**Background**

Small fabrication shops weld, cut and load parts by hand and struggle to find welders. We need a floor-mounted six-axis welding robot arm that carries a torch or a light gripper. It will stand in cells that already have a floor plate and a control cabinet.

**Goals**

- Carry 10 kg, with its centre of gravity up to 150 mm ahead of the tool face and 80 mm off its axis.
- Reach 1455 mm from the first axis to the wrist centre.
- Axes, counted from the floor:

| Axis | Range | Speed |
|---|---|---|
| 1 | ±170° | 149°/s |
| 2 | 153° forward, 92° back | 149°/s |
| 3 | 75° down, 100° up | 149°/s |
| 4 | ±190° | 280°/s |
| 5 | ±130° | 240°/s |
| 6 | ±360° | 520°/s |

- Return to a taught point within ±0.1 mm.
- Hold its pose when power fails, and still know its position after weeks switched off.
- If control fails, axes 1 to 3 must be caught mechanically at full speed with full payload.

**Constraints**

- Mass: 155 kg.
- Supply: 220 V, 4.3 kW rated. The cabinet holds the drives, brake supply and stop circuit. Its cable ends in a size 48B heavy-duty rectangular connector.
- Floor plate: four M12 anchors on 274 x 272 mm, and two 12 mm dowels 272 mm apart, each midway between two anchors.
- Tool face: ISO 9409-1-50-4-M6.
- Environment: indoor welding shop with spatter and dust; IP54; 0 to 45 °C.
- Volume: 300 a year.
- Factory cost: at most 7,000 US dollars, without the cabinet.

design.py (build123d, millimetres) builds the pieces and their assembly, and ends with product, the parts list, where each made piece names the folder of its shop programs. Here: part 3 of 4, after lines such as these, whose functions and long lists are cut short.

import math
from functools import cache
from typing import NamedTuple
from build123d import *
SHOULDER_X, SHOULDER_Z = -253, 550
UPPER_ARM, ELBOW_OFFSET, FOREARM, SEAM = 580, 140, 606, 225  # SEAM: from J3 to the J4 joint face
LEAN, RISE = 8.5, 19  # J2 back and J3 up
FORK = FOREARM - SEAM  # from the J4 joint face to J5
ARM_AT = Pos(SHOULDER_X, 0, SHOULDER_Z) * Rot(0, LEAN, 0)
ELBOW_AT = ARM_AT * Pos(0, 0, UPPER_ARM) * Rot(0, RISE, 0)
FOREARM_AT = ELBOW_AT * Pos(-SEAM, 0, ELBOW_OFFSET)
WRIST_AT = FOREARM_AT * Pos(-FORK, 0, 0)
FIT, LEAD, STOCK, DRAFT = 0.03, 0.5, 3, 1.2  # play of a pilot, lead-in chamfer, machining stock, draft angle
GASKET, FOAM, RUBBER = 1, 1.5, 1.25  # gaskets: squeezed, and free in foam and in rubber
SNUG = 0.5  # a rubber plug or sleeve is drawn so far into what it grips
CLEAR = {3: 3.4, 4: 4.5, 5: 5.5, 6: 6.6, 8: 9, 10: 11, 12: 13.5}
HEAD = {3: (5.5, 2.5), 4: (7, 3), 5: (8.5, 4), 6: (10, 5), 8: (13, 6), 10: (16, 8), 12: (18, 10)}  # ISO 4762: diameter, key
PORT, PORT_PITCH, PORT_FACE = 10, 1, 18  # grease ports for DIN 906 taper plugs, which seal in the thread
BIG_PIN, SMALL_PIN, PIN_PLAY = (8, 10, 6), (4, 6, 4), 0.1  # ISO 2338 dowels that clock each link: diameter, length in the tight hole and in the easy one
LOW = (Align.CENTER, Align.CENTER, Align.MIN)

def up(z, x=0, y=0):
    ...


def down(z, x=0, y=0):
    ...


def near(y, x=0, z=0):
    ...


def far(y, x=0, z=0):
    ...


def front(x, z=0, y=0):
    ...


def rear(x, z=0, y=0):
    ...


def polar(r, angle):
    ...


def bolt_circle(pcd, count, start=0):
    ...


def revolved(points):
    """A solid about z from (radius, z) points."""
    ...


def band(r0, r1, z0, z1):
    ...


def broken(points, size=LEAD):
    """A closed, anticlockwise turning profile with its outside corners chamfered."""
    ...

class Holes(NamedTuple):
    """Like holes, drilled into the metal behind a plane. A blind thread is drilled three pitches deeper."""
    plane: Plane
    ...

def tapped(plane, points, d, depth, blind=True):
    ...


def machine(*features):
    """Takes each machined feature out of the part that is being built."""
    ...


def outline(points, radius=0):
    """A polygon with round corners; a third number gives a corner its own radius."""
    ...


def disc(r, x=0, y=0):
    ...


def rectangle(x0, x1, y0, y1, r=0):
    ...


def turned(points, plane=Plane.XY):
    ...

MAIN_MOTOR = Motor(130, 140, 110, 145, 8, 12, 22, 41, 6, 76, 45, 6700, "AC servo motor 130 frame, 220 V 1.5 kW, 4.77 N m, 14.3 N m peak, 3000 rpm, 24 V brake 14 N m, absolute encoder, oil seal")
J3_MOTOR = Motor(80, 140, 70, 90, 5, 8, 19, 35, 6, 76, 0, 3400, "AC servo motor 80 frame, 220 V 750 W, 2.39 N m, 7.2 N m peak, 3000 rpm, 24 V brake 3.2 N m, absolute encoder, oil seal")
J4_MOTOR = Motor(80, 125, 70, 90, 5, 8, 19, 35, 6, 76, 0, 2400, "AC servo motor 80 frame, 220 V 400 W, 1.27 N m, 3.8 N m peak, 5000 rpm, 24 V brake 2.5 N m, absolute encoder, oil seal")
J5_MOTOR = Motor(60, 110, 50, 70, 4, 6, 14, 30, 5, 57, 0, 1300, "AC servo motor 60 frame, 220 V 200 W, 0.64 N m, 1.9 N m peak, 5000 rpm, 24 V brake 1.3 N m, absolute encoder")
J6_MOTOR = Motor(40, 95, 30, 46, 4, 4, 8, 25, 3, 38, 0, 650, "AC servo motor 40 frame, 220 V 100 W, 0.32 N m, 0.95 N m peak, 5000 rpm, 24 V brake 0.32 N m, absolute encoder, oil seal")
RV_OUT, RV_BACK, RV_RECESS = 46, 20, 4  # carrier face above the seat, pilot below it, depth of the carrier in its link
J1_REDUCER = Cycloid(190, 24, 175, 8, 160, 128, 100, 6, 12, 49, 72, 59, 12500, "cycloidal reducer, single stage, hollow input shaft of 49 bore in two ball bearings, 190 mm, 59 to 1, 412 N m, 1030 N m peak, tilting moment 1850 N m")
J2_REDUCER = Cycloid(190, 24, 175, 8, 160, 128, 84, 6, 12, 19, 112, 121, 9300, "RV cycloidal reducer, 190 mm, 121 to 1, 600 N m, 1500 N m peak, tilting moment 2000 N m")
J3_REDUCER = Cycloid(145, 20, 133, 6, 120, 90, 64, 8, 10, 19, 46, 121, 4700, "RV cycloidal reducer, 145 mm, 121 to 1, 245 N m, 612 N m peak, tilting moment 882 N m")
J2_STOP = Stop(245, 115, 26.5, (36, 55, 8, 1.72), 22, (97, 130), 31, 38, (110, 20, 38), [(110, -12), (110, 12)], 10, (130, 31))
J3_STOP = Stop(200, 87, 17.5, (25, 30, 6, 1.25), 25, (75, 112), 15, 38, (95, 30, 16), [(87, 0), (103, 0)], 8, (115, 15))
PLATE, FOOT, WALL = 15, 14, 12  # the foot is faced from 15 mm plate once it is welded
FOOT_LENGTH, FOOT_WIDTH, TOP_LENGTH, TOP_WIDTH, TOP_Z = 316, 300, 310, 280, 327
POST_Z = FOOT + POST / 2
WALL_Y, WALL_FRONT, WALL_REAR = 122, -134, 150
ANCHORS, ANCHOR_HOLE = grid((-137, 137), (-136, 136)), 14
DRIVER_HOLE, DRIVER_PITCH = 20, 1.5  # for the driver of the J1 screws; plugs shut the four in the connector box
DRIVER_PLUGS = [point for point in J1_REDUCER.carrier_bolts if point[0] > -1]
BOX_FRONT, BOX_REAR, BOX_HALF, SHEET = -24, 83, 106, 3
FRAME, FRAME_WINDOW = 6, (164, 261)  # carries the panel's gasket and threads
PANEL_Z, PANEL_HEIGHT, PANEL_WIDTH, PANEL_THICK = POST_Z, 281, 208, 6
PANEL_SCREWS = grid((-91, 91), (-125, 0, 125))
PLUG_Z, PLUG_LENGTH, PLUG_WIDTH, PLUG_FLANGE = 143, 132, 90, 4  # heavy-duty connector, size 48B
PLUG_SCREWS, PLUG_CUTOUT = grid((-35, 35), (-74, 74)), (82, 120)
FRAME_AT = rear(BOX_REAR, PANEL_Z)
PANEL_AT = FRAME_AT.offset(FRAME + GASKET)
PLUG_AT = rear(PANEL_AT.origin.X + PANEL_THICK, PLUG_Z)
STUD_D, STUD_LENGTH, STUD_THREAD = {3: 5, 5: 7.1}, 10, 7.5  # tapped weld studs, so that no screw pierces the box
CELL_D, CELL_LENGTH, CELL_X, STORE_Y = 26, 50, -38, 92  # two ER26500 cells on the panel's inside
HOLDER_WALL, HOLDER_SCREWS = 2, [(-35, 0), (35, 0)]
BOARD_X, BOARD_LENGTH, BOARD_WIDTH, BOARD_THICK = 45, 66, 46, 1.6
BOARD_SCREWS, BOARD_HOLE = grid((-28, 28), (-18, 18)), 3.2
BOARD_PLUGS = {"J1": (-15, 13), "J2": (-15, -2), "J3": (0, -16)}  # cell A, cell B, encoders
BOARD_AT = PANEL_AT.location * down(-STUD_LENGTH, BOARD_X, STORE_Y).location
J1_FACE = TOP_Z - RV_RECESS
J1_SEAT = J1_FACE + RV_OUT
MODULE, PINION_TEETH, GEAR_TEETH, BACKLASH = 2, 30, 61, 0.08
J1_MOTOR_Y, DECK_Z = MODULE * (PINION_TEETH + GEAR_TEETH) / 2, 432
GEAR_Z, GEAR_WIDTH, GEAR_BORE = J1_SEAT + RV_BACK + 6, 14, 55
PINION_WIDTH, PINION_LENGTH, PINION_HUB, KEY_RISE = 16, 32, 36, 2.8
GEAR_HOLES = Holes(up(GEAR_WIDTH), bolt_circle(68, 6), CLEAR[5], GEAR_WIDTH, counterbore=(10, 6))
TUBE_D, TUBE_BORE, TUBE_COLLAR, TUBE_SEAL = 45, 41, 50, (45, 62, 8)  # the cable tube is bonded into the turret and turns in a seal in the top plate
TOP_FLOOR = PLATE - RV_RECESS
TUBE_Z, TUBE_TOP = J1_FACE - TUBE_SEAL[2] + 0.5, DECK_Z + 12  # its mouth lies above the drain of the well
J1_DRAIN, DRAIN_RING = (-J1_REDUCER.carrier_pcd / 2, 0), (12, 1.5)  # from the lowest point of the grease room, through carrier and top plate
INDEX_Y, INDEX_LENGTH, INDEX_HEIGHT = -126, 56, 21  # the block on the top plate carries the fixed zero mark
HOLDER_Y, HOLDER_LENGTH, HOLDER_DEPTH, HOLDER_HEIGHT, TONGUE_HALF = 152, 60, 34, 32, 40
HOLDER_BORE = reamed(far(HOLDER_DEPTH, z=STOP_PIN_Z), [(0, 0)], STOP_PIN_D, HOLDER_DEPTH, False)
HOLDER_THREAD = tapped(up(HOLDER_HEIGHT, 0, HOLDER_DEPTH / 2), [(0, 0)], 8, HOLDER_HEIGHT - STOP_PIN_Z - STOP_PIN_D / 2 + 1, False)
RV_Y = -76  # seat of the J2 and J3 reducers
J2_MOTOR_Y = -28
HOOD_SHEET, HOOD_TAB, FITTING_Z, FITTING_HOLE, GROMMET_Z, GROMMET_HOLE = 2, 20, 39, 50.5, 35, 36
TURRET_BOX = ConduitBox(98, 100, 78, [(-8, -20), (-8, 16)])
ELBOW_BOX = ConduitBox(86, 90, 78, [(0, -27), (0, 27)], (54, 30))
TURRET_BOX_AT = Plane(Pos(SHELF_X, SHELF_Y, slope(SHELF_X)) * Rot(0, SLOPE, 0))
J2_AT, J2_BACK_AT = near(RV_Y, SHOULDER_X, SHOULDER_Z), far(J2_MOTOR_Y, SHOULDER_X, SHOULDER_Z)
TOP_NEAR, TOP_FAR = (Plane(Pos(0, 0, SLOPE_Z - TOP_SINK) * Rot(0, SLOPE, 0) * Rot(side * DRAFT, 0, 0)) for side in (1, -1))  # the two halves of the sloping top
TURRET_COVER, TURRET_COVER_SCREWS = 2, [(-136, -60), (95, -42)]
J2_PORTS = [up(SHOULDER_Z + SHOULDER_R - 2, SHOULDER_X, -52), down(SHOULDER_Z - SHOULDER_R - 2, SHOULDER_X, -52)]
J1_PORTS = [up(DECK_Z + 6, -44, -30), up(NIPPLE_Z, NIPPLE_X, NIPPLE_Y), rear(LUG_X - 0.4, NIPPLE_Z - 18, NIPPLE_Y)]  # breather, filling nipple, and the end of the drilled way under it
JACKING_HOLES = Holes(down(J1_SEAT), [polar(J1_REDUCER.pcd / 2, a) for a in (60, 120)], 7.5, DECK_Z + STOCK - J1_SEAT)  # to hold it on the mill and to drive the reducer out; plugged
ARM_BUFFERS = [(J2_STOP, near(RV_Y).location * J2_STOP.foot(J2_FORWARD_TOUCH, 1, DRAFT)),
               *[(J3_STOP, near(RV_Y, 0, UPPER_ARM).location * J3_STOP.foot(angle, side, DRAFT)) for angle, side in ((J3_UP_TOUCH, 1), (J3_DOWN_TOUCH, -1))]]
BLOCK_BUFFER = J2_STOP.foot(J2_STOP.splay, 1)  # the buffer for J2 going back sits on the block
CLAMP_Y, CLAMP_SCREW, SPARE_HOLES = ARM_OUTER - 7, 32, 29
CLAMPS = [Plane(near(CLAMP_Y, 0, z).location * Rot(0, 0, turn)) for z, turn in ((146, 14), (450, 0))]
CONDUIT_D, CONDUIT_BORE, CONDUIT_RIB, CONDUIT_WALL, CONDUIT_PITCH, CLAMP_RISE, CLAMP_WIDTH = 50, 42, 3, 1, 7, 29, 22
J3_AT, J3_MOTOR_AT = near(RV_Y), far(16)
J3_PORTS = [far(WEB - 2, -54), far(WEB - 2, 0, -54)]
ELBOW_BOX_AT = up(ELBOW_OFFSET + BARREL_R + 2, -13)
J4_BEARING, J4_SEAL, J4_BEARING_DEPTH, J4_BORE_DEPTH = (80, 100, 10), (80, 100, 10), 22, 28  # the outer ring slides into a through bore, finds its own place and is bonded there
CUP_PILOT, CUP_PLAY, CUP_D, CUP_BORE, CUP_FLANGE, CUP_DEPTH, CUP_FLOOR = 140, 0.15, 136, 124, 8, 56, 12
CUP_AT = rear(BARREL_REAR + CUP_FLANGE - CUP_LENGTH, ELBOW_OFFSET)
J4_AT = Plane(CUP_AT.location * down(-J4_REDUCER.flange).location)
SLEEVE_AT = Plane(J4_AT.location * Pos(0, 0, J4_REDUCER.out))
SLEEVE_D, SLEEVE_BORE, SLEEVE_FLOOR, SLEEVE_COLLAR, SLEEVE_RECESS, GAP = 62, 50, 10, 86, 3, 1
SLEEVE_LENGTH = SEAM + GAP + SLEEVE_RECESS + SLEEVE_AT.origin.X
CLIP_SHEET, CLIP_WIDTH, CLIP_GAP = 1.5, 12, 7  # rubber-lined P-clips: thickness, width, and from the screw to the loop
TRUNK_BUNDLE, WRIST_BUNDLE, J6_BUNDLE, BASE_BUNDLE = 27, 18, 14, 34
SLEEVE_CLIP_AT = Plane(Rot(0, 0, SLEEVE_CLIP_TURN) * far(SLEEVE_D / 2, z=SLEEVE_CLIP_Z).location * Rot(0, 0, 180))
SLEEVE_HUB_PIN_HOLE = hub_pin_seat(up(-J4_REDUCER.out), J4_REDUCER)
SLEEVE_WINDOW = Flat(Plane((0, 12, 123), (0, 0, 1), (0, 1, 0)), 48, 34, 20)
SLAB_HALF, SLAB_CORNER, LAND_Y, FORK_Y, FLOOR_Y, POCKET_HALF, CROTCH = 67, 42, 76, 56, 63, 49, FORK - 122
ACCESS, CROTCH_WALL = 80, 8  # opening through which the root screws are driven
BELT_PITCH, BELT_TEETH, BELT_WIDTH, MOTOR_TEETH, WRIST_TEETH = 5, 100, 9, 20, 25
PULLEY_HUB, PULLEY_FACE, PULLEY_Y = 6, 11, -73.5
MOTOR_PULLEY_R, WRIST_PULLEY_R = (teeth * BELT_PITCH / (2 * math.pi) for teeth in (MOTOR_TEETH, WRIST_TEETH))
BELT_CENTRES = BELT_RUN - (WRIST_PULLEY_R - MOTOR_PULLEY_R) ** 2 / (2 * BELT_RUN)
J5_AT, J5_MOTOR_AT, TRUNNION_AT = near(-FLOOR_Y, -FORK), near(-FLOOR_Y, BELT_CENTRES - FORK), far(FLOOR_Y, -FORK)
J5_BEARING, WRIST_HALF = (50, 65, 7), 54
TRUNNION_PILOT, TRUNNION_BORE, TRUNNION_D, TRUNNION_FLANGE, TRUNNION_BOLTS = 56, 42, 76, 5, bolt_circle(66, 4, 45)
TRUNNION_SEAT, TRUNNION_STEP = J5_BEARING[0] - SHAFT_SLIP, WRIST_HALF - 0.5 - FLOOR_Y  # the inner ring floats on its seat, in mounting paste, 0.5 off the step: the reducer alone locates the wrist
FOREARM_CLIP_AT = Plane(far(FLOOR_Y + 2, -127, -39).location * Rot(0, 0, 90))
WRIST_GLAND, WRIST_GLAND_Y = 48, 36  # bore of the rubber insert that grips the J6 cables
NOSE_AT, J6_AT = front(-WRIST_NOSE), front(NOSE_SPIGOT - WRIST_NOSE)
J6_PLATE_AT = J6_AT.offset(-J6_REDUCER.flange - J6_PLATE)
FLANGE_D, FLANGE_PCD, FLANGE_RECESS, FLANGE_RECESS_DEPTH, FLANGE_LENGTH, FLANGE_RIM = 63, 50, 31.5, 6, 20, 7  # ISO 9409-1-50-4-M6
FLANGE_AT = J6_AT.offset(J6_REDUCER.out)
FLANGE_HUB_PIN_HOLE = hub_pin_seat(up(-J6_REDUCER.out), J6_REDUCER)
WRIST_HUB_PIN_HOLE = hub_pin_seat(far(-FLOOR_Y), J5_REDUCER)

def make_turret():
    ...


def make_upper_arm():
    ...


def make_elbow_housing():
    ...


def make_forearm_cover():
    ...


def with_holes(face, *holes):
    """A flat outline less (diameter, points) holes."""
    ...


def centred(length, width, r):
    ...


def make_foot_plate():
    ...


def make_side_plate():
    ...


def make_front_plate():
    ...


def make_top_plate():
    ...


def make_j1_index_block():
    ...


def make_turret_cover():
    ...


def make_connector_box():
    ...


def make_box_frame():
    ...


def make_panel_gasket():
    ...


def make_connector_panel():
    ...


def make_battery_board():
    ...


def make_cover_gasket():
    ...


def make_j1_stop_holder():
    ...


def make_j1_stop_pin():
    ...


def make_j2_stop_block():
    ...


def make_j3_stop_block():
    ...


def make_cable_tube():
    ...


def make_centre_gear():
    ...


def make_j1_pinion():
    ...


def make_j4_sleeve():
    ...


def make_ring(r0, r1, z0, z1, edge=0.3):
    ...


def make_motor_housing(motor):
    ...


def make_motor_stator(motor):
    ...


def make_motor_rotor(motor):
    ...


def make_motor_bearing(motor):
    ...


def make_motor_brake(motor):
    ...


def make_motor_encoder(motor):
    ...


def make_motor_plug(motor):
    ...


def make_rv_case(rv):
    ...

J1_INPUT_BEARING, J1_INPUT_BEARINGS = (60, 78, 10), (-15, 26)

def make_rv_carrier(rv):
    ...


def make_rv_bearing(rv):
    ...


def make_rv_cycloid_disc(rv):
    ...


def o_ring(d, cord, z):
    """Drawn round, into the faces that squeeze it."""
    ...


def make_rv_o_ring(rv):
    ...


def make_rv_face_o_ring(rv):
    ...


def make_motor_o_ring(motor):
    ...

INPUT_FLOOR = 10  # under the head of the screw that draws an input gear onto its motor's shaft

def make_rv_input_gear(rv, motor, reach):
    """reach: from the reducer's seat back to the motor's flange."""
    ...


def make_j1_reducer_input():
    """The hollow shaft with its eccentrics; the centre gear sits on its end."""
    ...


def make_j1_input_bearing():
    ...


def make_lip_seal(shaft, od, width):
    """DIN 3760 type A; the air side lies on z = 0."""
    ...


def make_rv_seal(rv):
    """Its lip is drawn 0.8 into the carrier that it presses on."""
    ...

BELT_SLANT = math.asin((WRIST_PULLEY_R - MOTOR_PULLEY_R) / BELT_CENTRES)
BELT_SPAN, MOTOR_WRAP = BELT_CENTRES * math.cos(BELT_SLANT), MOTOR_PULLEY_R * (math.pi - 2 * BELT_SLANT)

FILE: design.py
@cache
def make_cap_screw(d, length):
    """ISO 4762; the head bears on z = 0."""
    head, key = HEAD[d]
    with BuildPart() as screw:
        add(revolved([(0, -length), (0.4 * d, -length), (d / 2, 0.1 * d - length), (d / 2, 0), (head / 2, 0), (head / 2, 0.9 * d), (0.44 * head, d), (0, d)]))
        with BuildSketch(Plane.XY.offset(d)):
            RegularPolygon(key / 2, 6, major_radius=False)
        extrude(amount=-0.55 * d, mode=Mode.SUBTRACT)
    return screw.part


def make_anchor_bolt():
    with BuildPart() as bolt:
        add(make_cap_screw(12, FOOT))
    return bolt.part


def make_set_screw(d, length):
    """ISO 4026; its top lies on z = 0."""
    with BuildPart() as screw:
        add(revolved([(0, -length), (0.38 * d, -length), (d / 2, 0.12 * d - length), (d / 2, 0), (0, 0)]))
        with BuildSketch():
            RegularPolygon(d / 4, 6, major_radius=False)
        extrude(amount=-0.45 * d, mode=Mode.SUBTRACT)
    return screw.part


def make_breather():
    with BuildPart() as breather:
        add(revolved(broken([(2, -8), (PORT / 2, -8), (PORT / 2, 0), (7, 0), (7, 8), (9, 8), (9, 18), (0, 18), (0, 14), (2, 14)])))
    return breather.part


def make_grease_nipple():
    """Drawn with its cap on."""
    with BuildPart() as nipple:
        add(revolved(broken([(2, -8), (PORT / 2, -8), (PORT / 2, 0), (8, 0), (8, 8), (11, 8), (11, 24), (6, 32), (0, 32), (0, 20), (2, 20)])))
    return nipple.part


def make_taper_plug(d, length):
    """DIN 906; its top lies on z = 0."""
    with BuildPart() as plug:
        add(revolved(broken(band(0, d / 2, -length, 0))))
        with BuildSketch():
            RegularPolygon(d / 4, 6, major_radius=False)
        extrude(amount=-length / 2, mode=Mode.SUBTRACT)
    return plug.part


def make_hole_plug():
    r = JACKING_HOLES.d / 2 + 0.2
    with BuildPart() as plug:
        add(revolved([(0, -8), (r - 0.7, -8), (r, -6), (r, 0), (r + 2, 0), (r + 1.5, 2), (0, 2)]))
    return plug.part


@cache
def make_dowel(pin):
    """ISO 2338, from z = 0 up."""
    return make_ring(0, pin[0] / 2, 0, pin[1] + pin[2], pin[0] / 10)


def make_buffer(stop):
    """A crush tube between a steel foot, which lies on z = 0, and a steel cap, which spreads the load of a face narrower than the tube. The groove under the cap starts the first fold."""
    (d, length, stud, wall), end = stop.buffer, 6
    r, top, groove = d / 2, length - end, wall / 3
    with BuildPart() as buffer:
        add(revolved([(0, -1.5 * stud), (stud / 2, -1.5 * stud), (stud / 2, 0), (r, 0), (r, top - 4), (r - groove, top - 4), (r - groove, top - 1), (r, top - 1), (r, length - 1), (r - 1, length),
                      (4, length), (4, top), (r - wall, top), (r - wall, end), (0, end)]))
    return buffer.part


def clip_loop(bundle):
    return bundle / 2 + CLIP_GAP, 0, bundle / 2 + CLIP_SHEET


def make_cable_clip(bundle, screw):
    """DIN 3016; its tab lies on z = 0, with the screw at the origin, and the bundle runs along y."""
    x, _, z = clip_loop(bundle)
    with BuildPart() as clip:
        extrude(with_holes(rectangle(-5, x, -CLIP_WIDTH / 2, CLIP_WIDTH / 2, 2), (CLEAR[screw], [(0, 0)])), CLIP_SHEET)
        add(turned(band(bundle / 2 - 0.2, z - 0.2, -CLIP_WIDTH / 2 + 0.5, CLIP_WIDTH / 2 - 0.5), near(0, x, z)))
    return clip.part


def make_window_trim():
    """Rubber edging, pushed over the rim of the sleeve's window."""
    window = SLEEVE_WINDOW
    with BuildPart() as trim:
        extrude(centred(window.length + 5, window.width + 5, window.corner + 2.5).moved(window.plane.location), 25)
        add(revolved(band(SLEEVE_BORE / 2 - 1, SLEEVE_D / 2 + 1, 0, SLEEVE_LENGTH)), mode=Mode.INTERSECT)
        extrude(centred(window.length - 2, window.width - 2, window.corner - 1).moved(window.plane.location), 25, mode=Mode.SUBTRACT)
        add(make_j4_sleeve(), mode=Mode.SUBTRACT)
    return trim.part


def make_trunnion_bush():
    """The cables' bush in the trunnion, whose outer face lies on z = 0."""
    r, end = TRUNNION_BORE / 2, TRUNNION_STEP - 7 - TRUNNION_FLANGE
    with BuildPart() as bush:
        add(revolved([(r - 2, end), (r + SNUG, end), (r + SNUG, 0), (r + 4, 0), (r + 4, 2), (r, 2), (r - 2, -1)]))
    return bush.part


SOCKET_FLANGE, SOCKET_UNDER, WRIST_PLUG_HALF, WRIST_PLUG_TOP = 3, 6, 16, 38
LATCH_Z, LATCH_WIDTH, LATCH_BARB, LATCH_WALL = 9, 8, 0.6, 1.2


def make_wrist_socket():
    """Drawn in the frame of the elbow's conduit box, on whose floor it stands."""
    length, width = ELBOW_BOX.slot
    with BuildPart() as socket:
        extrude(with_holes(centred(length + 20, width + 4, 4), (CLEAR[3], ELBOW_BOX.socket_threads.points)).moved(Pos(0, 0, SHEET)), SOCKET_FLANGE)
        extrude(centred(length - 4, width - 4, 11).moved(Pos(0, 0, -SOCKET_UNDER)), SOCKET_UNDER + SHEET + 14)
        for side in (1, -1):  # barbs for the plug's latches
            y = side * (width / 2 - 2)
            extrude(outline([(y, LATCH_Z), (y + side * LATCH_BARB, LATCH_Z), (y, LATCH_Z + 3)]).moved(rear(0).location), LATCH_WIDTH / 2 - 2, both=True)
    return socket.part


def make_wrist_plug():
    length, width = ELBOW_BOX.slot
    with BuildPart() as plug:
        extrude(centred(length, 2 * WRIST_PLUG_HALF, 5).moved(Pos(0, 0, SHEET + SOCKET_FLANGE)), WRIST_PLUG_TOP - SHEET - SOCKET_FLANGE)
        chamfer(plug.faces().sort_by(Axis.Z)[-1].edges(), 1)
        extrude(centred(length - 4, width - 4, 11), SHEET + 14, mode=Mode.SUBTRACT)
        with Locations((0, 0, LATCH_Z)):  # two latches, each a thin tongue with a window
            Box(LATCH_WIDTH - 3.6, 2 * WRIST_PLUG_HALF, 3.2, align=LOW, mode=Mode.SUBTRACT)
        with Locations(*[(side * (LATCH_WIDTH + 1) / 2, 0) for side in (1, -1)]):
            Box(1, 2 * WRIST_PLUG_HALF, SHEET + 14, align=LOW, mode=Mode.SUBTRACT)
        with Locations(*[(0, side * (width / 2 + LATCH_WALL)) for side in (1, -1)]):
            Box(LATCH_WIDTH, 4, SHEET + 14, align=LOW, mode=Mode.SUBTRACT)
    return plug.part


def make_cell():
    return make_ring(0, CELL_D / 2, -CELL_LENGTH / 2, CELL_LENGTH / 2, 1)


def make_battery_holder():
    t, r = HOLDER_WALL, CELL_D / 2
    with BuildPart() as holder:
        extrude(with_holes(centred(2 * HOLDER_SCREWS[1][0] + 12, 14, 3), (CLEAR[3], HOLDER_SCREWS)), t)
        extrude(centred(2 * CELL_D + 3 * t, CELL_LENGTH + 2 * t, 2), t + r)
        for side in (-1, 1):
            add(turned(band(0, r, -CELL_LENGTH / 2, CELL_LENGTH / 2), near(0, side * (r + t / 2), t + r)), mode=Mode.SUBTRACT)
    return holder.part


def stud_thread(d):
    return tapped(up(0), [(0, 0)], d, STUD_THREAD, False)


def make_weld_stud(d):
    """ISO 13918 type IT; its top lies on z = 0."""
    with BuildPart() as stud:
        add(revolved(band(0, STUD_D[d] / 2, -STUD_LENGTH, 0)))
        machine(stud_thread(d))
    return stud.part


def make_ring_terminal():
    with BuildPart() as terminal:
        extrude(with_holes(outline([(-5, -5, 4), (18, -3), (18, 3), (-5, 5, 4)]), (5.3, [(0, 0)])), 1)
        with Locations((14, 0, 0)):
            Box(8, 6, 5, align=LOW)
    return terminal.part


HOUSING_HEIGHT, HOOD_HEIGHT, HOOD_LENGTH, INSERT_Z = 55, 94, 140, 6


def connector_flange():
    return with_holes(centred(PLUG_WIDTH, PLUG_LENGTH + 33, 6), (CLEAR[6], PLUG_SCREWS))


def make_connector_gasket():
    with BuildPart() as gasket:
        extrude(connector_flange(), RUBBER)
        extrude(centred(*PLUG_CUTOUT, 4), RUBBER, mode=Mode.SUBTRACT)
    return gasket.part


def make_connector_housing():
    with BuildPart() as housing:
        extrude(connector_flange().moved(Pos(0, 0, GASKET)), PLUG_FLANGE - GASKET)
        extrude(centred(PLUG_WIDTH, PLUG_LENGTH, 8).moved(Pos(0, 0, GASKET)), HOUSING_HEIGHT - GASKET)
        extrude(centred(*PLUG_CUTOUT, 4), HOUSING_HEIGHT, mode=Mode.SUBTRACT)
    return housing.part


def make_connector_insert():
    with BuildPart() as insert:
        extrude(centred(*PLUG_CUTOUT, 4).moved(Pos(0, 0, INSERT_Z)), HOUSING_HEIGHT)
        with Locations((0, 0, HOUSING_HEIGHT + INSERT_Z)):
            with GridLocations(9, 6.5, 8, 16):
                Hole(1.25, 20)
    return insert.part


def make_connector_lever():
    with BuildPart() as lever:
        extrude(centred(PLUG_WIDTH + 10, PLUG_LENGTH + 54, 10).moved(Pos(0, 0, HOUSING_HEIGHT - 26)), 30)
        extrude(centred(PLUG_WIDTH, PLUG_LENGTH + 42, 5).moved(Pos(0, 0, HOUSING_HEIGHT - 26)), 30, mode=Mode.SUBTRACT)
    return lever.part


def make_connector_hood():
    with BuildPart() as hood:
        loft([centred(PLUG_WIDTH - narrow, HOOD_LENGTH - short, 8).moved(Pos(0, 0, HOUSING_HEIGHT + z)) for narrow, short, z in ((0, 0, 0), (0, 0, 40), (8, 6, HOOD_HEIGHT))], ruled=True)
        chamfer(hood.faces().sort_by(Axis.Z)[-1].edges(), 2)
        seam = [(PLUG_WIDTH / 2 + 0.6, HOUSING_HEIGHT + 5), (PLUG_WIDTH / 2 + 0.6, HOUSING_HEIGHT + 40), (PLUG_WIDTH / 2 - 3.2, HOUSING_HEIGHT + HOOD_HEIGHT - 2)]  # parting line of its die
        extrude(outline(seam + [(-x, z) for x, z in seam[::-1]]).moved(near(0).location), 0.6, both=True)
        extrude(centred(*PLUG_CUTOUT, 4).moved(Pos(0, 0, HOUSING_HEIGHT)), HOOD_HEIGHT - 14, mode=Mode.SUBTRACT)
        Hole(25)
    return hood.part


def make_connector_gland():
    with BuildPart() as gland:
        add(revolved([(19, -12), (25, -12), (25, 0), (34, 0), (34, 20), (38, 20), (38, 48), (34, 60), (26, 66), (19, 66)]))
        for z0, z1, flats in ((0, 9, 70), (21, 46, 78)):
            with BuildSketch(Plane.XY.offset(z0)):
                RegularPolygon(flats / 2, 6, major_radius=False, rotation=90)
                Circle(0.56 * flats, mode=Mode.INTERSECT)
                Circle(19, mode=Mode.SUBTRACT)
            extrude(amount=z1 - z0)
    return gland.part


FITTING_LENGTH, FITTING_STOP = 26, 6


def make_conduit_fitting():
    """M50 x 1.5; its flange lies on z = 0."""
    bore, socket = CONDUIT_BORE / 2, CONDUIT_D / 2
    with BuildPart() as fitting:
        add(revolved(broken([(bore, -13), (25, -13), (25, 0), (36, 0), (36, 9), (31, 14), (30, FITTING_LENGTH), (socket, FITTING_LENGTH), (socket, FITTING_STOP), (bore, FITTING_STOP)], 1)))
        with Locations((0, 35, 0)):  # locking clip
            Box(18, 8, 12, align=LOW)
    return fitting.part


BEND_R, BEND_ANGLE, BEND_TURN = 34, 45, 10  # the turret's fitting is an elbow, so that the conduit drops under the arm when that lies back
BEND_END = Pos(0, -BEND_R, FITTING_STOP) * Rot(BEND_ANGLE, 0, 0) * Pos(0, BEND_R, 0)


def make_conduit_elbow():
    """The same thread and socket, with a bend between them."""
    bore, socket = CONDUIT_BORE / 2, CONDUIT_D / 2
    with BuildPart() as fitting:
        add(revolved(broken([(bore, -13), (25, -13), (25, 0), (36, 0), (36, FITTING_STOP), (bore, FITTING_STOP)], 1)))
        revolve(with_holes(disc(28), (CONDUIT_BORE, [(0, 0)])).moved(Pos(0, 0, FITTING_STOP)), Axis((0, -BEND_R, FITTING_STOP), (1, 0, 0)), BEND_ANGLE)
        add(revolved(band(socket, 28, 0, FITTING_LENGTH - FITTING_STOP)).moved(BEND_END))
        with Locations((0, 35, 0)):  # locking clip
            Box(18, 8, 12, align=LOW)
    return fitting.part


def make_fitting_nut():
    with BuildPart() as nut:
        with BuildSketch():
            RegularPolygon(30, 6, major_radius=False)
            Circle(33, mode=Mode.INTERSECT)
            Circle(25, mode=Mode.SUBTRACT)
        extrude(amount=7)
    return nut.part


def make_grommet():
    r = GROMMET_HOLE / 2
    with BuildPart() as grommet:
        add(revolved(broken([(r - 4, -SHEET - 2), (r + 3, -SHEET - 2), (r + 3, -SHEET), (r, -SHEET), (r, 0), (r + 3, 0), (r + 3, 2), (r - 4, 2)])))
    return grommet.part


def make_tube_grommet():
    """Lines the lower mouth of the cable tube, which lies on z = 0, and the hole in the top plate under it."""
    r = TUBE_BORE / 2
    with BuildPart() as grommet:
        add(revolved([(r - 1, -6), (r - 0.2, -6), (r - 0.2, 0), (r + SNUG, 0), (r + SNUG, 12), (r - 2, 12), (r - 2, -3)]))
    return grommet.part


def make_blind_grommet():
    r = ACCESS / 2
    with BuildPart() as grommet:
        add(revolved([(0, 0), (r - 3, 0), (r - 3, -CROTCH_WALL - 3), (r, -CROTCH_WALL - 3), (r + 1.5, -CROTCH_WALL), (r, -CROTCH_WALL), (r, 0), (r + 4, 0), (r + 3, 2), (0, 2)]))
    return grommet.part


CLAMP_EAR = 24


def make_conduit_clamp():
    with BuildPart() as clamp:
        extrude(centred(2 * CLAMP_SCREW + 14, CLAMP_WIDTH, 3), CLAMP_EAR + 7)
        add(turned(band(0, CONDUIT_D / 2 + 1.5, -CLAMP_WIDTH / 2 + 3, CLAMP_WIDTH / 2 - 3), near(0, 0, CLAMP_RISE)))
        add(turned(band(0, CONDUIT_D / 2, -CLAMP_WIDTH, CLAMP_WIDTH), near(0, 0, CLAMP_RISE)), mode=Mode.SUBTRACT)
        machine(Holes(up(CLAMP_EAR + 7), [(-CLAMP_SCREW, 0), (CLAMP_SCREW, 0)], CLEAR[6], CLAMP_EAR + 7, counterbore=(10.6, 7)))
    return clamp.part


def spot(place, x=0, y=0, z=0):
    return ((place.location if isinstance(place, Plane) else place) * Pos(x, y, z)).position


def way(place, x=0, y=0, z=0):
    return spot(place, x, y, z) - spot(place)


TURRET_BOX_PLACE, ELBOW_BOX_PLACE = TURRET_BOX_AT.location, ELBOW_AT * ELBOW_BOX_AT.location
BOXES = [(TURRET_BOX_PLACE, TURRET_BOX), (ELBOW_BOX_PLACE, ELBOW_BOX)]
FITTINGS = [place * near(-box.depth / 2, 0, FITTING_Z).location for place, box in BOXES]
BEND = FITTINGS[0] * Rot(0, 0, BEND_TURN)
SOCKETS = [BEND * BEND_END * Pos(0, 0, -FITTING_STOP), FITTINGS[1]]
CLAMP_PLACES = [ARM_AT * plane.location for plane in CLAMPS]
SHOULDER_LOOP = [(118, -100, 442), (70, -152, 420), (-9, -194, 415), (-82, -210, 426), (-150, -210, 470), (-200, -209, 548)]
ELBOW_LOOP = [(-178, -209, 1088), (-154, -206, 1172), (-116, -195, 1259), (-80, -163, 1330)]
CONDUIT_BENDS = (448, 560), (1043, 1120)  # measured along the conduit: where it passes J2 and J3 and bends with them; its ribs are left off there


@cache
def conduit_path():
    """The conduit's centre line: round the shoulder, up the arm, and over the elbow."""
    mouths = [spot(place, z=FITTING_LENGTH) for place in SOCKETS]
    (a, b), (c, d) = ([spot(place, 0, y, CLAMP_RISE) for y in (-CLAMP_WIDTH / 2, CLAMP_WIDTH / 2)] for place in CLAMP_PLACES)
    low, high = (b - a).normalized(), (d - c).normalized()
    return Wire([Edge.make_line(spot(SOCKETS[0], z=FITTING_STOP), mouths[0]), Edge.make_spline([mouths[0], *SHOULDER_LOOP, a], [way(SOCKETS[0], z=1), low], scale=False), Edge.make_line(a, b),
                 Edge.make_spline([b, spot(ARM_AT, -12, CLAMP_Y - CLAMP_RISE, 250), c], [low, high], scale=False), Edge.make_line(c, d),
                 Edge.make_spline([d, *ELBOW_LOOP, mouths[1]], [high, Vector(0, 1, 0)], scale=False), Edge.make_line(mouths[1], spot(SOCKETS[1], z=FITTING_STOP))])


def conduit_at(s):
    """Point and direction at s along the conduit."""
    path = conduit_path()
    return path @ (s / path.length), path % (s / path.length)


def conduit_stretches():
    """The stretches that go with turret, upper arm and elbow, each measured from its fitting or lower end."""
    shoulder, elbow = CONDUIT_BENDS
    return (0, shoulder[0]), (shoulder[1], elbow[0]), (conduit_path().length, elbow[1])


def frames(points, tangents, across):
    """Planes along a curve that don't twist."""
    out = []
    for point, tangent in zip(points, tangents):
        across = (across - tangent * across.dot(tangent)).normalized()
        out.append(Plane(point, across, tangent))
    return out


def make_conduit(stretch):
    start, end = conduit_stretches()[stretch]
    ribs, step, crest = round(abs(end - start) / CONDUIT_PITCH), math.copysign(CONDUIT_PITCH, end - start), CONDUIT_D / 2
    stations = [(k + at, r) for k in range(ribs) for at, r in ((0, crest - CONDUIT_RIB), (0.5, crest))] + [(ribs, crest - CONDUIT_RIB)]
    planes = frames(*zip(*[conduit_at(start + k * step) for k, _ in stations]), Vector(1, 0, 0))
    outside, inside = ([Edge.make_circle(r - wall, plane) for (_, r), plane in zip(stations, planes)] for wall in (0, CONDUIT_WALL))
    rings = outside + inside[::-1]
    with BuildPart() as conduit:
        add(Solid(Shell([Face.make_surface_from_curves(a, b) for a, b in zip(rings, rings[1:] + rings[:1])])).fix(), clean=False)
    return conduit.part


# ================================================================ where the drives sit
J1_RV = down(J1_SEAT).location
J2_RV, J3_RV = J2_AT.location, ELBOW_AT * J3_AT.location
J4_UNIT, J5_UNIT, J6_UNIT = ELBOW_AT * J4_AT.location, FOREARM_AT * far(-FLOOR_Y, -FORK).location, WRIST_AT * J6_AT.location
J1_DRIVE = down(DECK_Z, 0, J1_MOTOR_Y).location
J2_DRIVE = near(J2_MOTOR_Y, SHOULDER_X, SHOULDER_Z).location
J3_DRIVE = ELBOW_AT * near(J3_MOTOR_AT.origin.Y).location * Rot(0, 0, 90)
J4_DRIVE = ELBOW_AT * CUP_AT.location * down(CUP_FLOOR).location
J5_DRIVE = FOREARM_AT * J5_MOTOR_AT.location
J6_DRIVE = WRIST_AT * J6_PLATE_AT.location * Rot(0, 0, 180)
CUP, SLEEVE = ELBOW_AT * CUP_AT.location, ELBOW_AT * SLEEVE_AT.location
PINION_TURN = 90 + 180 / PINION_TEETH  # a gap faces the tooth of the centre gear
PINION = up(GEAR_Z - 1, 0, J1_MOTOR_Y).location * Rot(0, 0, PINION_TURN)
GEAR = up(GEAR_Z).location * Rot(0, 0, 90)
BELT = FOREARM_AT * near(PULLEY_Y - 1 - PULLEY_FACE / 2, -FORK).location
WRIST_PHASE = 90 - math.degrees(BELT_SLANT + 0.5 * BELT_PITCH / WRIST_PULLEY_R)
MOTOR_PHASE = 90 - math.degrees(BELT_SLANT + (0.5 * BELT_PITCH - BELT_SPAN) / MOTOR_PULLEY_R)
WRIST_PULLEY = FOREARM_AT * near(PULLEY_Y, -FORK).location * Rot(0, 0, WRIST_PHASE)
MOTOR_PULLEY = FOREARM_AT * near(PULLEY_Y, BELT_CENTRES - FORK).location * Rot(0, 0, MOTOR_PHASE)
STOP_HOLDER, INDEX = Pos(0, HOLDER_Y, TOP_Z), near(INDEX_Y, 0, TOP_Z + INDEX_HEIGHT / 2).location
STOP_PIN = STOP_HOLDER * HOLDER_BORE.plane.location
J2_BLOCK, J3_BLOCK = J2_STOP.on(J2_AT).location, ELBOW_AT * J3_STOP.on(J3_AT).location
BUFFERS = [J2_BLOCK * BLOCK_BUFFER, *[ARM_AT * place for _, place in ARM_BUFFERS]]
J2_CARRIER, J3_CARRIER = J2_RV * Rot(0, 0, -LEAN), J3_RV * Rot(0, 0, RISE)
GASKETS = [FOREARM_AT * near(-LAND_Y).location, FOREARM_AT * far(LAND_Y).location * Rot(0, 0, 180)]
COVERS = [place * Pos(0, 0, GASKET) for place in GASKETS]
PANEL, PLUG, HOLDER = PANEL_AT.location, PLUG_AT.location, PANEL_AT.location * down(-STUD_LENGTH, CELL_X, STORE_Y).location

CELLS = [HOLDER * near(0, side * (CELL_D + HOLDER_WALL) / 2, HOLDER_WALL + CELL_D / 2).location for side in (-1, 1)]
EARTHS = [PANEL * down(-STUD_LENGTH, 66, 20).location * Rot(0, 0, 90), rear(BOX_FRONT + SHEET + STUD_LENGTH, 110, -30).location]  # of the panel and of the pedestal
STANDOFFS = [place * Pos(*point) for place, points in ((HOLDER, HOLDER_SCREWS), (BOARD_AT, BOARD_SCREWS)) for point in points]
TUBE_FOOT, TUBE_MOUTH, WRIST_INSERT = Pos(0, 0, TUBE_Z), Pos(0, 0, TUBE_TOP), WRIST_AT * far(WRIST_GLAND_Y).location
BASE_CLIP, SLEEVE_CLIP, FOREARM_CLIP = far(SHEET + STUD_LENGTH - BOX_HALF, 38, 116).location, SLEEVE * SLEEVE_CLIP_AT.location, FOREARM_AT * FOREARM_CLIP_AT.location
J4_SUPPORT = ELBOW_AT * front(J4_BEARING_DEPTH - SEAM, ELBOW_OFFSET).location
J5_SUPPORT = WRIST_AT * far(WRIST_HALF - 1 - J5_BEARING[2]).location
TRUNNION, NOSE, FLANGE = FOREARM_AT * TRUNNION_AT.location, WRIST_AT * NOSE_AT.location, WRIST_AT * FLANGE_AT.location
TOOL_POINT = spot(FLANGE, z=FLANGE_LENGTH)


def screws(place, points, z, d, length, under=False):
    """Cap screws with their heads on z, pointing down or, from under, up."""
    return [place * Pos(x, y, z) * Rot(180 * under, 0, 0) * make_cap_screw(d, length) for x, y in points]


def dowel(place, height, point, pin):
    return place * Pos(*point, height - pin[1]) * make_dowel(pin)


class Lead(NamedTuple):
    """One cable: its diameter, and its place across the bundle in the cable tube and across that in the conduit."""
    d: float
    riser: tuple
    trunk: tuple = ()


RING = bolt_circle(17.2, 7, 90)
POWER = {"J1": Lead(11, (4.5, 10)), "J2": Lead(11, (-10, 4.5)), "J3": Lead(9, (7, -9.5), (0, 0)), "J4": Lead(8, (-7.5, -10), RING[0]), "J5": Lead(7, (6, -0.5), RING[3]), "J6": Lead(7, (12.5, 4), RING[4])}
ENCODER = {"J1": Lead(6, (-4.5, 12.5)), "J2": Lead(6, (-12.5, -4)), "J3": Lead(6, (13, -3.5), RING[6]), "J4": Lead(6, (-1.5, 0.5), RING[1]), "J5": Lead(6, (0, -13.5), RING[2]), "J6": Lead(6, (-0.5, -6), RING[5])}
COIL_R, COIL_PITCH, COIL_TURNS = 47, 18, 3.5  # counted from the top of the barrel to the clip under the sleeve


def aimed(route):
    """A route of (body, point) with a direction at each point that has none."""
    points = [Vector(stop[1]) for stop in route]
    legs = [Vector(), *((b - a).normalized() for a, b in zip(points, points[1:])), Vector()]
    return [(stop[0], point, stop[2] if len(stop) > 2 else (before + after).normalized()) for stop, point, before, after in zip(route, points, legs, legs[1:])]


def backwards(route):
    return [(body, point, -direction) for body, point, direction in aimed(route)[::-1]]


def strand(route, x, y, across):
    """One cable of a bundle: the bundle's route, moved across it by x and y; across: the way of x at its start."""
    bodies, points, ways = zip(*aimed(route))
    return [(body, spot(plane, x, y), plane.z_dir) for body, plane in zip(bodies, frames(points, ways, across))]


def on(body, place, *points):
    """Points of a route; three more numbers give a point its direction."""
    return [(body, spot(place, *point[:3]), *([way(place, *point[3:]).normalized()] if point[3:] else [])) for point in points]


def plug_end(body, drive, motor, socket, side=(0, 0, 1), outs=(4, 0)):
    """The last points of a cable that enters a motor's plug from one side."""
    place = drive * motor.sockets[socket] * Pos(0, 0, 0.35 * motor.plug)
    half = Vector(side[0] * 0.5, side[1] * 0.5, side[2] * 0.35) * motor.plug
    return on(body, place, *[(*(half + Vector(side) * out), *-Vector(side)) for out in outs])


def cable(d, route, finish="black rubber"):
    return {"d": d, "finish": finish, "through": [[body, list(point), list(direction)] for body, point, direction in aimed(route)]}


def conduit_bends():
    """The two stretches of the conduit that bend with the arm."""
    return [cable(CONDUIT_D - CONDUIT_RIB, [(body, *conduit_at(s)) for body, s in zip(bodies, ends)], "black plastic") for bodies, ends in zip((("turret", "upper arm"), ("upper arm", "elbow")), CONDUIT_BENDS)]


def base_loop():
    """From the insert in the mouth of the cable tube, which turns with the turret, the bundle hangs free for 0.57 m to its clip on the wall of the connector box:
    it takes J1's 170 degrees at 300 a metre, in cables rated for 360. Beyond the clip it is slack enough for the panel to be drawn out."""
    x, y, z = spot(BASE_CLIP, *clip_loop(BASE_BUNDLE))
    return on("turret", Location(), (0, 0, TUBE_TOP + 3, 0, 0, -1), (0, 0, TUBE_TOP - 6, 0, 0, -1)) + on(
        "base", Location(), (0, 0, 262, 0, 0, -1), (x / 2, 36, 186, 0, 1, -1), (x, -y, 110, 0, 0, -1), (x, 0, 38, 0, -1, 0), (x, y, z - 8, 0, 0, 1), (x, y, z + 8, 0, 0, 1),
        (x + 26, y + 32, 174, 1.6, 2, 0.8), (PLUG_AT.origin.X + INSERT_Z, y + 60, 182, 1, 0, 0))


def well_run():
    """The arm's bundle from the well, round the J1 motor, into the turret's conduit box."""
    return on("turret", Location(), (14, -9, 504, 1, -0.3, 2), (44, -14, 536, 2, 0.3, 1), (80, 20, 548, 0.5, 1, 0), (86, 70, 548, 0, 1, 0), (86, 118, 546, 0, 1, -0.1), (112, 156, 522, 1.1, 0, -1)) + on(
        "turret", TURRET_BOX_PLACE, (0, 76, GROMMET_Z, 0, -1, 0), (0, 40, GROMMET_Z, 0, -1, 0))


def trunk():
    route = well_run() + on("turret", FITTINGS[0], (0, 0, -13, 0, 0, 1), (0, 0, FITTING_STOP - 2, 0, 0, 1))
    for body, (start, end) in zip(("turret", "upper arm", "elbow"), map(sorted, conduit_stretches())):
        route += [(body, *conduit_at(start + (end - start) * k / 8)) for k in range(9)]
    return route


def coil():
    """The wrist's bundle, in a spiral guard, from its socket in the elbow box to its clip on the J4 sleeve. It winds and unwinds like a clock spring:
    190 degrees change its radius from 47 to 40 or 56, between the sleeve's 31 and the barrel's 80."""
    def turn(angle, r, x, climb=COIL_PITCH / (2 * math.pi * COIL_R), dive=0):
        (z, y), (along_z, along_y) = polar(r, -angle), polar(1, -angle - 90 - dive)
        return on("elbow" if angle < 180 * COIL_TURNS else "forearm", ELBOW_AT, (x, y, ELBOW_OFFSET + z, -climb, along_y, along_z))[0]

    turns = [turn(*stop) for stop in ((30, 57, -34, 0.25, 12), (80, 54, -44, 0.15), (130, 53, -49, 0.08, 3), (180, 50, -52, 0.06, 4))]
    turns += [turn(angle, COIL_R, -52 - COIL_PITCH * (angle - 180) / 360) for angle in range(225, round(360 * COIL_TURNS), 45)]
    x, y, z = clip_loop(WRIST_BUNDLE)
    return on("elbow", ELBOW_BOX_PLACE, (-15, 0, -SOCKET_UNDER, 0, 0, -1)) + turns + on("forearm", SLEEVE_CLIP, (x, y + 5, z, 0, -1, 0), (x, y - 6, z, 0, -1, 0))


@cache
def harness():
    """Torsion-rated cables. Those of J1 to J4 run from the connector to their motors; the wrist's are parted by a plug in the elbow box."""
    world, insert_x, box = Location(), PLUG_AT.origin.X + INSERT_Z, ELBOW_BOX_PLACE
    x, y, z = clip_loop(J6_BUNDLE)
    # The J6 pair lies slack in the far side of the forearm, for 0.33 m between its clip and the insert in the wrist
    j6_way = on("forearm", FOREARM_AT, (-40, 5, -3, -1, 0.3, -0.2), (-78, 44, -18, -0.6, 1, -0.2)) + on("forearm", FOREARM_CLIP, (x, y + 6, z, 0, -1, 0), (x, y - 6, z, 0, -1, 0)) + on(
        "forearm", FOREARM_AT, (-212, 80, 32, -1, 0, 0), (-292, 84, -32, -1, 0, 0), (-356, 86, -3, -1, 0, 0.2))
    ends = {
        ("J1", 0): on("turret", world, (5, 10, 462, 0, 0, 1), (40, 8, 503, 1, 0, 0.2), (76, 46, 506, 0, 1, 0)) + plug_end("turret", J1_DRIVE, MAIN_MOTOR, 0, (0, -1, 0)),
        ("J1", 1): on("turret", world, (-4, 15, 496, 0, 0.1, 1), (26, 32, 532, 1, 0.6, 0.2), (57, 58, 541, 0.5, 1, 0.1), (72, 88, 540, 0.3, 1, -0.5)) + plug_end("turret", J1_DRIVE, MAIN_MOTOR, 1, (-1, 0, 0)),
        ("J2", 0): on("turret", world, (-20, 8, 490), (-56, 16, 542, -2, 0.2, 3), (-88, 20, 580, -2, 0.2, 2.2), (-138, 30, 613, -1, 0.4, 0)) + plug_end("turret", J2_DRIVE, MAIN_MOTOR, 0, (0, -1, 0)),
        ("J2", 1): on("turret", world, (-22, 2, 496), (-51, 22, 546, -2, 0.3, 3), (-83, 26, 584, -2, 0.2, 2.2), (-138, 40, 620, -1, 0.4, 0), (-176, 80, 596), (-177, 88, 560, 0, 0, -1)) + plug_end("turret", J2_DRIVE, MAIN_MOTOR, 1, (-1, 0, 0)),
        ("J3", 0): on("elbow", ELBOW_AT, (-13, 96, 232, 0, 0.5, -1), (-10, 104, 170), (-10, 98, 110)) + plug_end("elbow", J3_DRIVE, J3_MOTOR, 0),
        ("J3", 1): on("elbow", ELBOW_AT, (-22, 100, 236, 0, 0.5, -1), (-14, 114, 170), (4, 102, 110)) + plug_end("elbow", J3_DRIVE, J3_MOTOR, 1),
        ("J4", 0): on("elbow", ELBOW_AT, (12, 102, 258, 0.6, 0.5, -0.7), (22, 118, 206), (46, 124, 146, 1, -0.1, -0.9), (75, 90, 130, 0.15, -1, 0)) + plug_end("elbow", J4_DRIVE, J4_MOTOR, 0),
        ("J4", 1): on("elbow", ELBOW_AT, (14, 92, 256, 0.6, 0.4, -0.7), (26, 102, 210), (50, 107, 162, 1, -0.1, -0.9), (75, 80, 150, 0.15, -1, 0)) + plug_end("elbow", J4_DRIVE, J4_MOTOR, 1)}
    cables = []
    for axis in POWER:
        for socket, lead in enumerate((POWER[axis], ENCODER[axis])):
            route = backwards(strand(base_loop(), lead.riser[0], -lead.riser[1], Vector(1, 0, 0)))
            if lead.trunk:
                inside = [(0, -WRIST_PLUG_HALF, FITTING_Z - 3)] if axis in ("J5", "J6") else [(0, -WRIST_PLUG_HALF, FITTING_Z + 5), (0, 10, FITTING_Z + 5), (0, ELBOW_BOX.depth / 2, GROMMET_Z)]
                route += backwards(strand(backwards(trunk() + on("elbow", box, *[(*point, 0, 1, 0) for point in inside])), *lead.trunk, way(box, x=1)))
            cables.append(cable(lead.d, route + ends.get((axis, socket), [])))
    for k, (axis, drive, motor) in enumerate(2 * [("J5", J5_DRIVE, J5_MOTOR)] + 2 * [("J6", J6_DRIVE, J6_MOTOR)]):
        socket, side = k % 2, 1 - 2 * (k % 2)
        route = strand(coil() + on("forearm", SLEEVE, (0, 18, 134, 0, -0.7, 1), (0, 0, 184, 0, 0, 1)), *polar(5, 90 * k + 45), way(box, x=1))
        if axis == "J5":
            route += on("forearm", FOREARM_AT, (-80, -5, 8 * side, -1, 0, 0)) + plug_end("forearm", drive, motor, socket)
        else:
            route += strand(j6_way, -3.4 * side, 0, way(FOREARM_AT, z=1)) + plug_end("wrist", drive, motor, socket, outs=(22, 8, 0))
        cables.append(cable((POWER, ENCODER)[socket][axis].d, route))
    for cell, name, lift in zip(CELLS, ("J2", "J1"), (40, 32)):
        x, y = BOARD_PLUGS[name]
        cables.append(cable(3, on("base", cell, (0, -4, CELL_LENGTH / 2 + HOLDER_WALL), (0, 2, CELL_LENGTH / 2 + 11), (6, 22, CELL_LENGTH / 2 + 10)) + on("base", BOARD_AT, (x - 18, y - 8, lift), (x, y, 18), (x, y, BOARD_THICK)), "red rubber"))
    x, y = BOARD_PLUGS["J3"]
    cables.append(cable(5, on("base", BOARD_AT, (x, y, BOARD_THICK), (x, y, 14), (x - 4, y + 20, 34), (x - 12, y + 62, 34)) + on("base", world, (72, 28, 196), (insert_x, 28, 196))))
    for earth, bend, y in zip(EARTHS, ((52, 12, 18), (42, -6, 40)), (28, -28)):
        cables.append(cable(4, on("base", earth, (18, 0, 3), (34, 0, 6), bend) + on("base", world, (72, y, 96), (insert_x, y, 94)), "green rubber"))
    return cables


def sleeves():
    """Braided sleeves over the bundles in the well, and the spiral guard of the coil."""
    return [cable(TRUNK_BUNDLE, well_run()), cable(WRIST_BUNDLE, coil(), "black plastic"),
            cable(21, on("turret", Location(), (-54, 18, 543, -2, 0.2, 3), (-86, 22, 581, -2, 0.2, 2.2)), "light grey plastic")]


def pierced(blank, place):
    """A slit rubber insert with a hole for each cable that passes it."""
    with BuildPart() as insert:
        add(blank)
        for lead in harness():
            for _, point, direction in lead["through"]:
                crossing = place.inverse() * Plane(point, z_dir=direction).location
                if blank.is_inside(crossing.position):
                    with Locations(crossing):
                        Cylinder(lead["d"] / 2, 30, mode=Mode.SUBTRACT)
    return insert.part


def make_tube_cable_seal():
    return pierced(revolved([(0, -12), (TUBE_BORE / 2 + SNUG, -12), (TUBE_BORE / 2 + SNUG, 0), (TUBE_D / 2, 0), (TUBE_D / 2, 2), (0, 2)]), TUBE_MOUTH)


def make_wrist_cable_seal():
    return pierced(revolved(band(0, WRIST_GLAND / 2 + 2.5 * SNUG, 0.2, 8)), WRIST_INSERT)


if __name__ == "__main__":
    MOTORS = {"Main motor": MAIN_MOTOR, "J3 motor": J3_MOTOR, "J4 motor": J4_MOTOR, "J5 motor": J5_MOTOR, "J6 motor": J6_MOTOR}
    housing, stator, rotor, bearing, brake, encoder, plug = ({motor: make(motor) for motor in MOTORS.values()} for make in (
        make_motor_housing, make_motor_stator, make_motor_rotor, make_motor_bearing, make_motor_brake, make_motor_encoder, make_motor_plug))
    main_drives = (J1_DRIVE, J2_DRIVE)
    side_plate, cover, gasket, foot_plug, hole_plug, j2_buffer, j3_buffer = make_side_plate(), make_forearm_cover(), make_cover_gasket(), make_taper_plug(DRIVER_HOLE, 10), make_hole_plug(), make_buffer(J2_STOP), make_buffer(J3_STOP)
    grease_plug, cell, fitting_nut, grommet, clamp = make_taper_plug(PORT, 8), make_cell(), make_fitting_nut(), make_grommet(), make_conduit_clamp()
    anchor, pulley_screw, standoff, earth_stud, terminal = make_anchor_bolt(), make_set_screw(4, 6), make_weld_stud(3), make_weld_stud(5), make_ring_terminal()
    motor_ring, frame_80_ring, frame_40_ring = (make_motor_o_ring(motor) for motor in (MAIN_MOTOR, J3_MOTOR, J6_MOTOR))
    ports = [plane.location for plane in (*J2_PORTS, J1_PORTS[2])] + [ELBOW_AT * plane.location for plane in J3_PORTS] + [down(TOP_Z - PLATE, *J1_DRAIN).location]
    hub_pins = [place * hole.plane.location for place, hole in ((SLEEVE, SLEEVE_HUB_PIN_HOLE), (WRIST_AT, WRIST_HUB_PIN_HOLE), (FLANGE, FLANGE_HUB_PIN_HOLE))]

    assembly = Compound(children=[
        Pos() * make_foot_plate(),  # Foot plate-1
        *[near(y).location * side_plate for y in (WALL - WALL_Y, WALL_Y)],  # Side plate
        rear(WALL_FRONT, POST_Z).location * make_front_plate(),  # Front plate-1
        Pos(0, 0, TOP_Z - PLATE) * make_top_plate(),  # Top plate-1
        Pos() * make_connector_box(),  # Connector box-1
        FRAME_AT.location * make_box_frame(),  # Box frame-1
        FRAME_AT.offset(FRAME).location * make_panel_gasket(),  # Panel gasket-1
        *[Pos(x, y, FOOT) * anchor for x, y in ANCHORS],  # Anchor bolt
        *[down(1, x, y).location * foot_plug for x, y in DRIVER_PLUGS],  # Foot plug
        PANEL * make_connector_panel(),  # Connector panel-1
        *screws(PANEL, PANEL_SCREWS, PANEL_THICK, 5, 12),  # Panel screw
        PLUG * make_connector_gasket(),  # Connector gasket-1
        PLUG * make_connector_housing(),  # Connector housing-1
        PLUG * make_connector_insert(),  # Connector insert-1
        PLUG * make_connector_lever(),  # Connector lever-1
        PLUG * make_connector_hood(),  # Connector hood-1
        PLUG * Pos(0, 0, HOUSING_HEIGHT + HOOD_HEIGHT) * make_connector_gland(),  # Connector gland-1
        *screws(PLUG, PLUG_SCREWS, PLUG_FLANGE, 6, 10),  # Connector screw
        *[place * earth_stud for place in EARTHS],  # Earth stud
        *[place * terminal for place in EARTHS],  # Earth terminal
        *[screw for place in EARTHS for screw in screws(place, [(0, 0)], 1, 5, 6)],  # Earth screw
        *[place * standoff for place in STANDOFFS],  # Standoff
        *[place * cell for place in CELLS],  # Encoder battery
        HOLDER * make_battery_holder(),  # Battery holder-1
        *screws(HOLDER, HOLDER_SCREWS, HOLDER_WALL, 3, 6),  # Holder screw
        BOARD_AT * make_battery_board(),  # Battery board-1
        *screws(BOARD_AT, BOARD_SCREWS, BOARD_THICK, 3, 6),  # Board screw
        BASE_CLIP * earth_stud,  # Clip stud-1
        BASE_CLIP * make_cable_clip(BASE_BUNDLE, 5),  # Base clip-1
        *screws(BASE_CLIP, [(0, 0)], CLIP_SHEET, 5, 8),  # Base clip screw
        up(J1_FACE - TUBE_SEAL[2]).location * make_lip_seal(TUBE_SEAL[0] - 0.6, *TUBE_SEAL[1:]),  # Tube seal-1
        Pos(*J1_DRAIN) * o_ring(sum(DRAIN_RING), DRAIN_RING[1], J1_FACE - 0.375 * DRAIN_RING[1]),  # Drain O-ring-1
        INDEX * make_j1_index_block(),  # J1 index block-1
        STOP_HOLDER * make_j1_stop_holder(),  # J1 stop holder-1
        STOP_PIN * make_j1_stop_pin(),  # J1 stop pin-1
        STOP_HOLDER * HOLDER_THREAD.plane.location * make_set_screw(8, 8),  # Stop pin set screw-1

        Pos() * make_turret(),  # Turret-1
        TOP_NEAR.location * make_turret_cover(),  # Turret cover-1
        *screws(TOP_NEAR.location, TURRET_COVER_SCREWS, TURRET_COVER, 6, 12),  # Turret cover screw
        *[Pos(x, -y, DECK_Z + STOCK - 1) * hole_plug for x, y in JACKING_HOLES.points],  # Hole plug
        TUBE_FOOT * make_cable_tube(),  # Cable tube-1
        TUBE_FOOT * make_tube_grommet(),  # Tube grommet-1
        TUBE_MOUTH * make_tube_cable_seal(),  # Tube cable seal-1
        J1_RV * make_rv_case(J1_REDUCER),  # J1 reducer case-1
        J1_RV * make_rv_carrier(J1_REDUCER),  # J1 reducer carrier-1
        J1_RV * Rot(0, 0, 90) * make_j1_reducer_input(),  # J1 reducer input-1
        *[J1_RV * Pos(0, 0, z) * make_j1_input_bearing() for z in J1_INPUT_BEARINGS],  # J1 reducer input bearing
        *[J1_RV * Pos(0, 0, z) * make_rv_bearing(J1_REDUCER) for z in (-18.1, 16.1)],  # J1 reducer bearing
        *[J1_RV * Pos(0, 0, z) * make_rv_cycloid_disc(J1_REDUCER) for z in (-6.5, 4.5)],  # J1 reducer cycloid disc
        J1_RV * down(RV_OUT - 9).location * make_rv_seal(J1_REDUCER),  # J1 reducer seal-1
        J1_RV * make_rv_o_ring(J1_REDUCER),  # J1 reducer O-ring-1
        J1_RV * make_rv_face_o_ring(J1_REDUCER),  # J1 reducer face O-ring-1
        *[dowel(place, RV_OUT, rv.pin, BIG_PIN) for place, rv in ((J1_RV, J1_REDUCER), (J2_CARRIER, J2_REDUCER), (J3_CARRIER, J3_REDUCER))],  # Carrier dowel
        *screws(J1_RV, J1_REDUCER.bolts, J1_REDUCER.flange, 8, 35),  # J1 case screw
        *screws(J1_RV, J1_REDUCER.carrier_bolts, RV_OUT + TOP_FLOOR, 12, 25),  # J1 carrier screw
        GEAR * make_centre_gear(),  # Centre gear-1
        *screws(GEAR, GEAR_HOLES.points, GEAR_WIDTH - 6, 5, 16),  # Centre gear screw
        PINION * make_j1_pinion(),  # J1 pinion-1
        PINION * far(MAIN_MOTOR.shaft / 2 + 6, z=PINION_LENGTH - 8).location * make_set_screw(5, 6),  # Pinion set screw-1
        *[place * housing[MAIN_MOTOR] for place in main_drives],  # Main motor housing
        *[place * stator[MAIN_MOTOR] for place in main_drives],  # Main motor stator
        *[place * rotor[MAIN_MOTOR] for place in (J1_DRIVE * Rot(0, 0, -PINION_TURN), J2_DRIVE)],  # Main motor rotor
        *[place * seat * bearing[MAIN_MOTOR] for place in main_drives for seat in MAIN_MOTOR.bearings],  # Main motor bearing
        *[place * brake[MAIN_MOTOR] for place in main_drives],  # Main motor brake
        *[place * encoder[MAIN_MOTOR] for place in main_drives],  # Main motor encoder
        *[place * socket * plug[MAIN_MOTOR] for place in main_drives for socket in MAIN_MOTOR.sockets],  # Main motor plug
        *screws(J1_DRIVE, MAIN_MOTOR.bolts, -MAIN_MOTOR.flange, 8, 20, True),  # J1 motor screw
        *[place * motor_ring for place in main_drives],  # Main motor O-ring
        *[place * grease_plug for place in ports],  # Grease plug
        J1_PORTS[0].location * make_breather(),  # Breather-1
        J1_PORTS[1].location * make_grease_nipple(),  # Grease nipple-1

        J2_RV * make_rv_case(J2_REDUCER),  # J2 reducer case-1
        J2_CARRIER * make_rv_carrier(J2_REDUCER),  # J2 reducer carrier-1
        J2_RV * make_rv_input_gear(J2_REDUCER, MAIN_MOTOR, J2_MOTOR_Y - RV_Y),  # J2 reducer input-1
        *screws(J2_DRIVE, [(0, 0)], MAIN_MOTOR.shaft_length + INPUT_FLOOR, 6, 25),  # J2 shaft screw
        *[J2_RV * Pos(0, 0, z) * make_rv_bearing(J2_REDUCER) for z in (-18.1, 16.1)],  # J2 reducer bearing
        *[J2_RV * Pos(0, 0, z) * make_rv_cycloid_disc(J2_REDUCER) for z in (-6.5, 4.5)],  # J2 reducer cycloid disc
        J2_RV * down(RV_OUT - 9).location * make_rv_seal(J2_REDUCER),  # J2 reducer seal-1
        J2_RV * make_rv_o_ring(J2_REDUCER),  # J2 reducer O-ring-1
        J2_RV * make_rv_face_o_ring(J2_REDUCER),  # J2 reducer face O-ring-1
        *screws(J2_RV, J2_REDUCER.bolts, J2_REDUCER.flange, 8, 35),  # J2 case screw
        *screws(J2_CARRIER, J2_REDUCER.carrier_bolts, -RV_BACK, 12, 90, True),  # J2 carrier screw
        *screws(J2_DRIVE, MAIN_MOTOR.bolts, -MAIN_MOTOR.flange, 8, 20, True),  # J2 motor screw
        J2_BLOCK * make_j2_stop_block(),  # J2 stop block-1
        *screws(J2_BLOCK, J2_STOP.screws, J2_STOP.height - J2_STOP.holes.counterbore[1], 10, 50),  # J2 stop screw
        *[place * j2_buffer for place in BUFFERS[:2]],  # J2 crush tube
        *[place * j3_buffer for place in BUFFERS[2:]],  # J3 crush tube
        ARM_AT * make_upper_arm(),  # Upper arm-1

        ELBOW_AT * make_elbow_housing(),  # Elbow housing-1
        J3_BLOCK * make_j3_stop_block(),  # J3 stop block-1
        *screws(J3_BLOCK, J3_STOP.screws, J3_STOP.height - J3_STOP.holes.counterbore[1], 8, 50),  # J3 stop screw
        J3_RV * make_rv_case(J3_REDUCER),  # J3 reducer case-1
        J3_CARRIER * make_rv_carrier(J3_REDUCER),  # J3 reducer carrier-1
        J3_RV * Rot(0, 0, 90) * make_rv_input_gear(J3_REDUCER, J3_MOTOR, J3_MOTOR_AT.origin.Y - RV_Y),  # J3 reducer input-1
        *screws(J3_DRIVE, [(0, 0)], J3_MOTOR.shaft_length + INPUT_FLOOR, 6, 25),  # J3 shaft screw
        *[J3_RV * Pos(0, 0, z) * make_rv_bearing(J3_REDUCER) for z in (-18.1, 16.1)],  # J3 reducer bearing
        *[J3_RV * Pos(0, 0, z) * make_rv_cycloid_disc(J3_REDUCER) for z in (-6.5, 4.5)],  # J3 reducer cycloid disc
        J3_RV * down(RV_OUT - 9).location * make_rv_seal(J3_REDUCER),  # J3 reducer seal-1
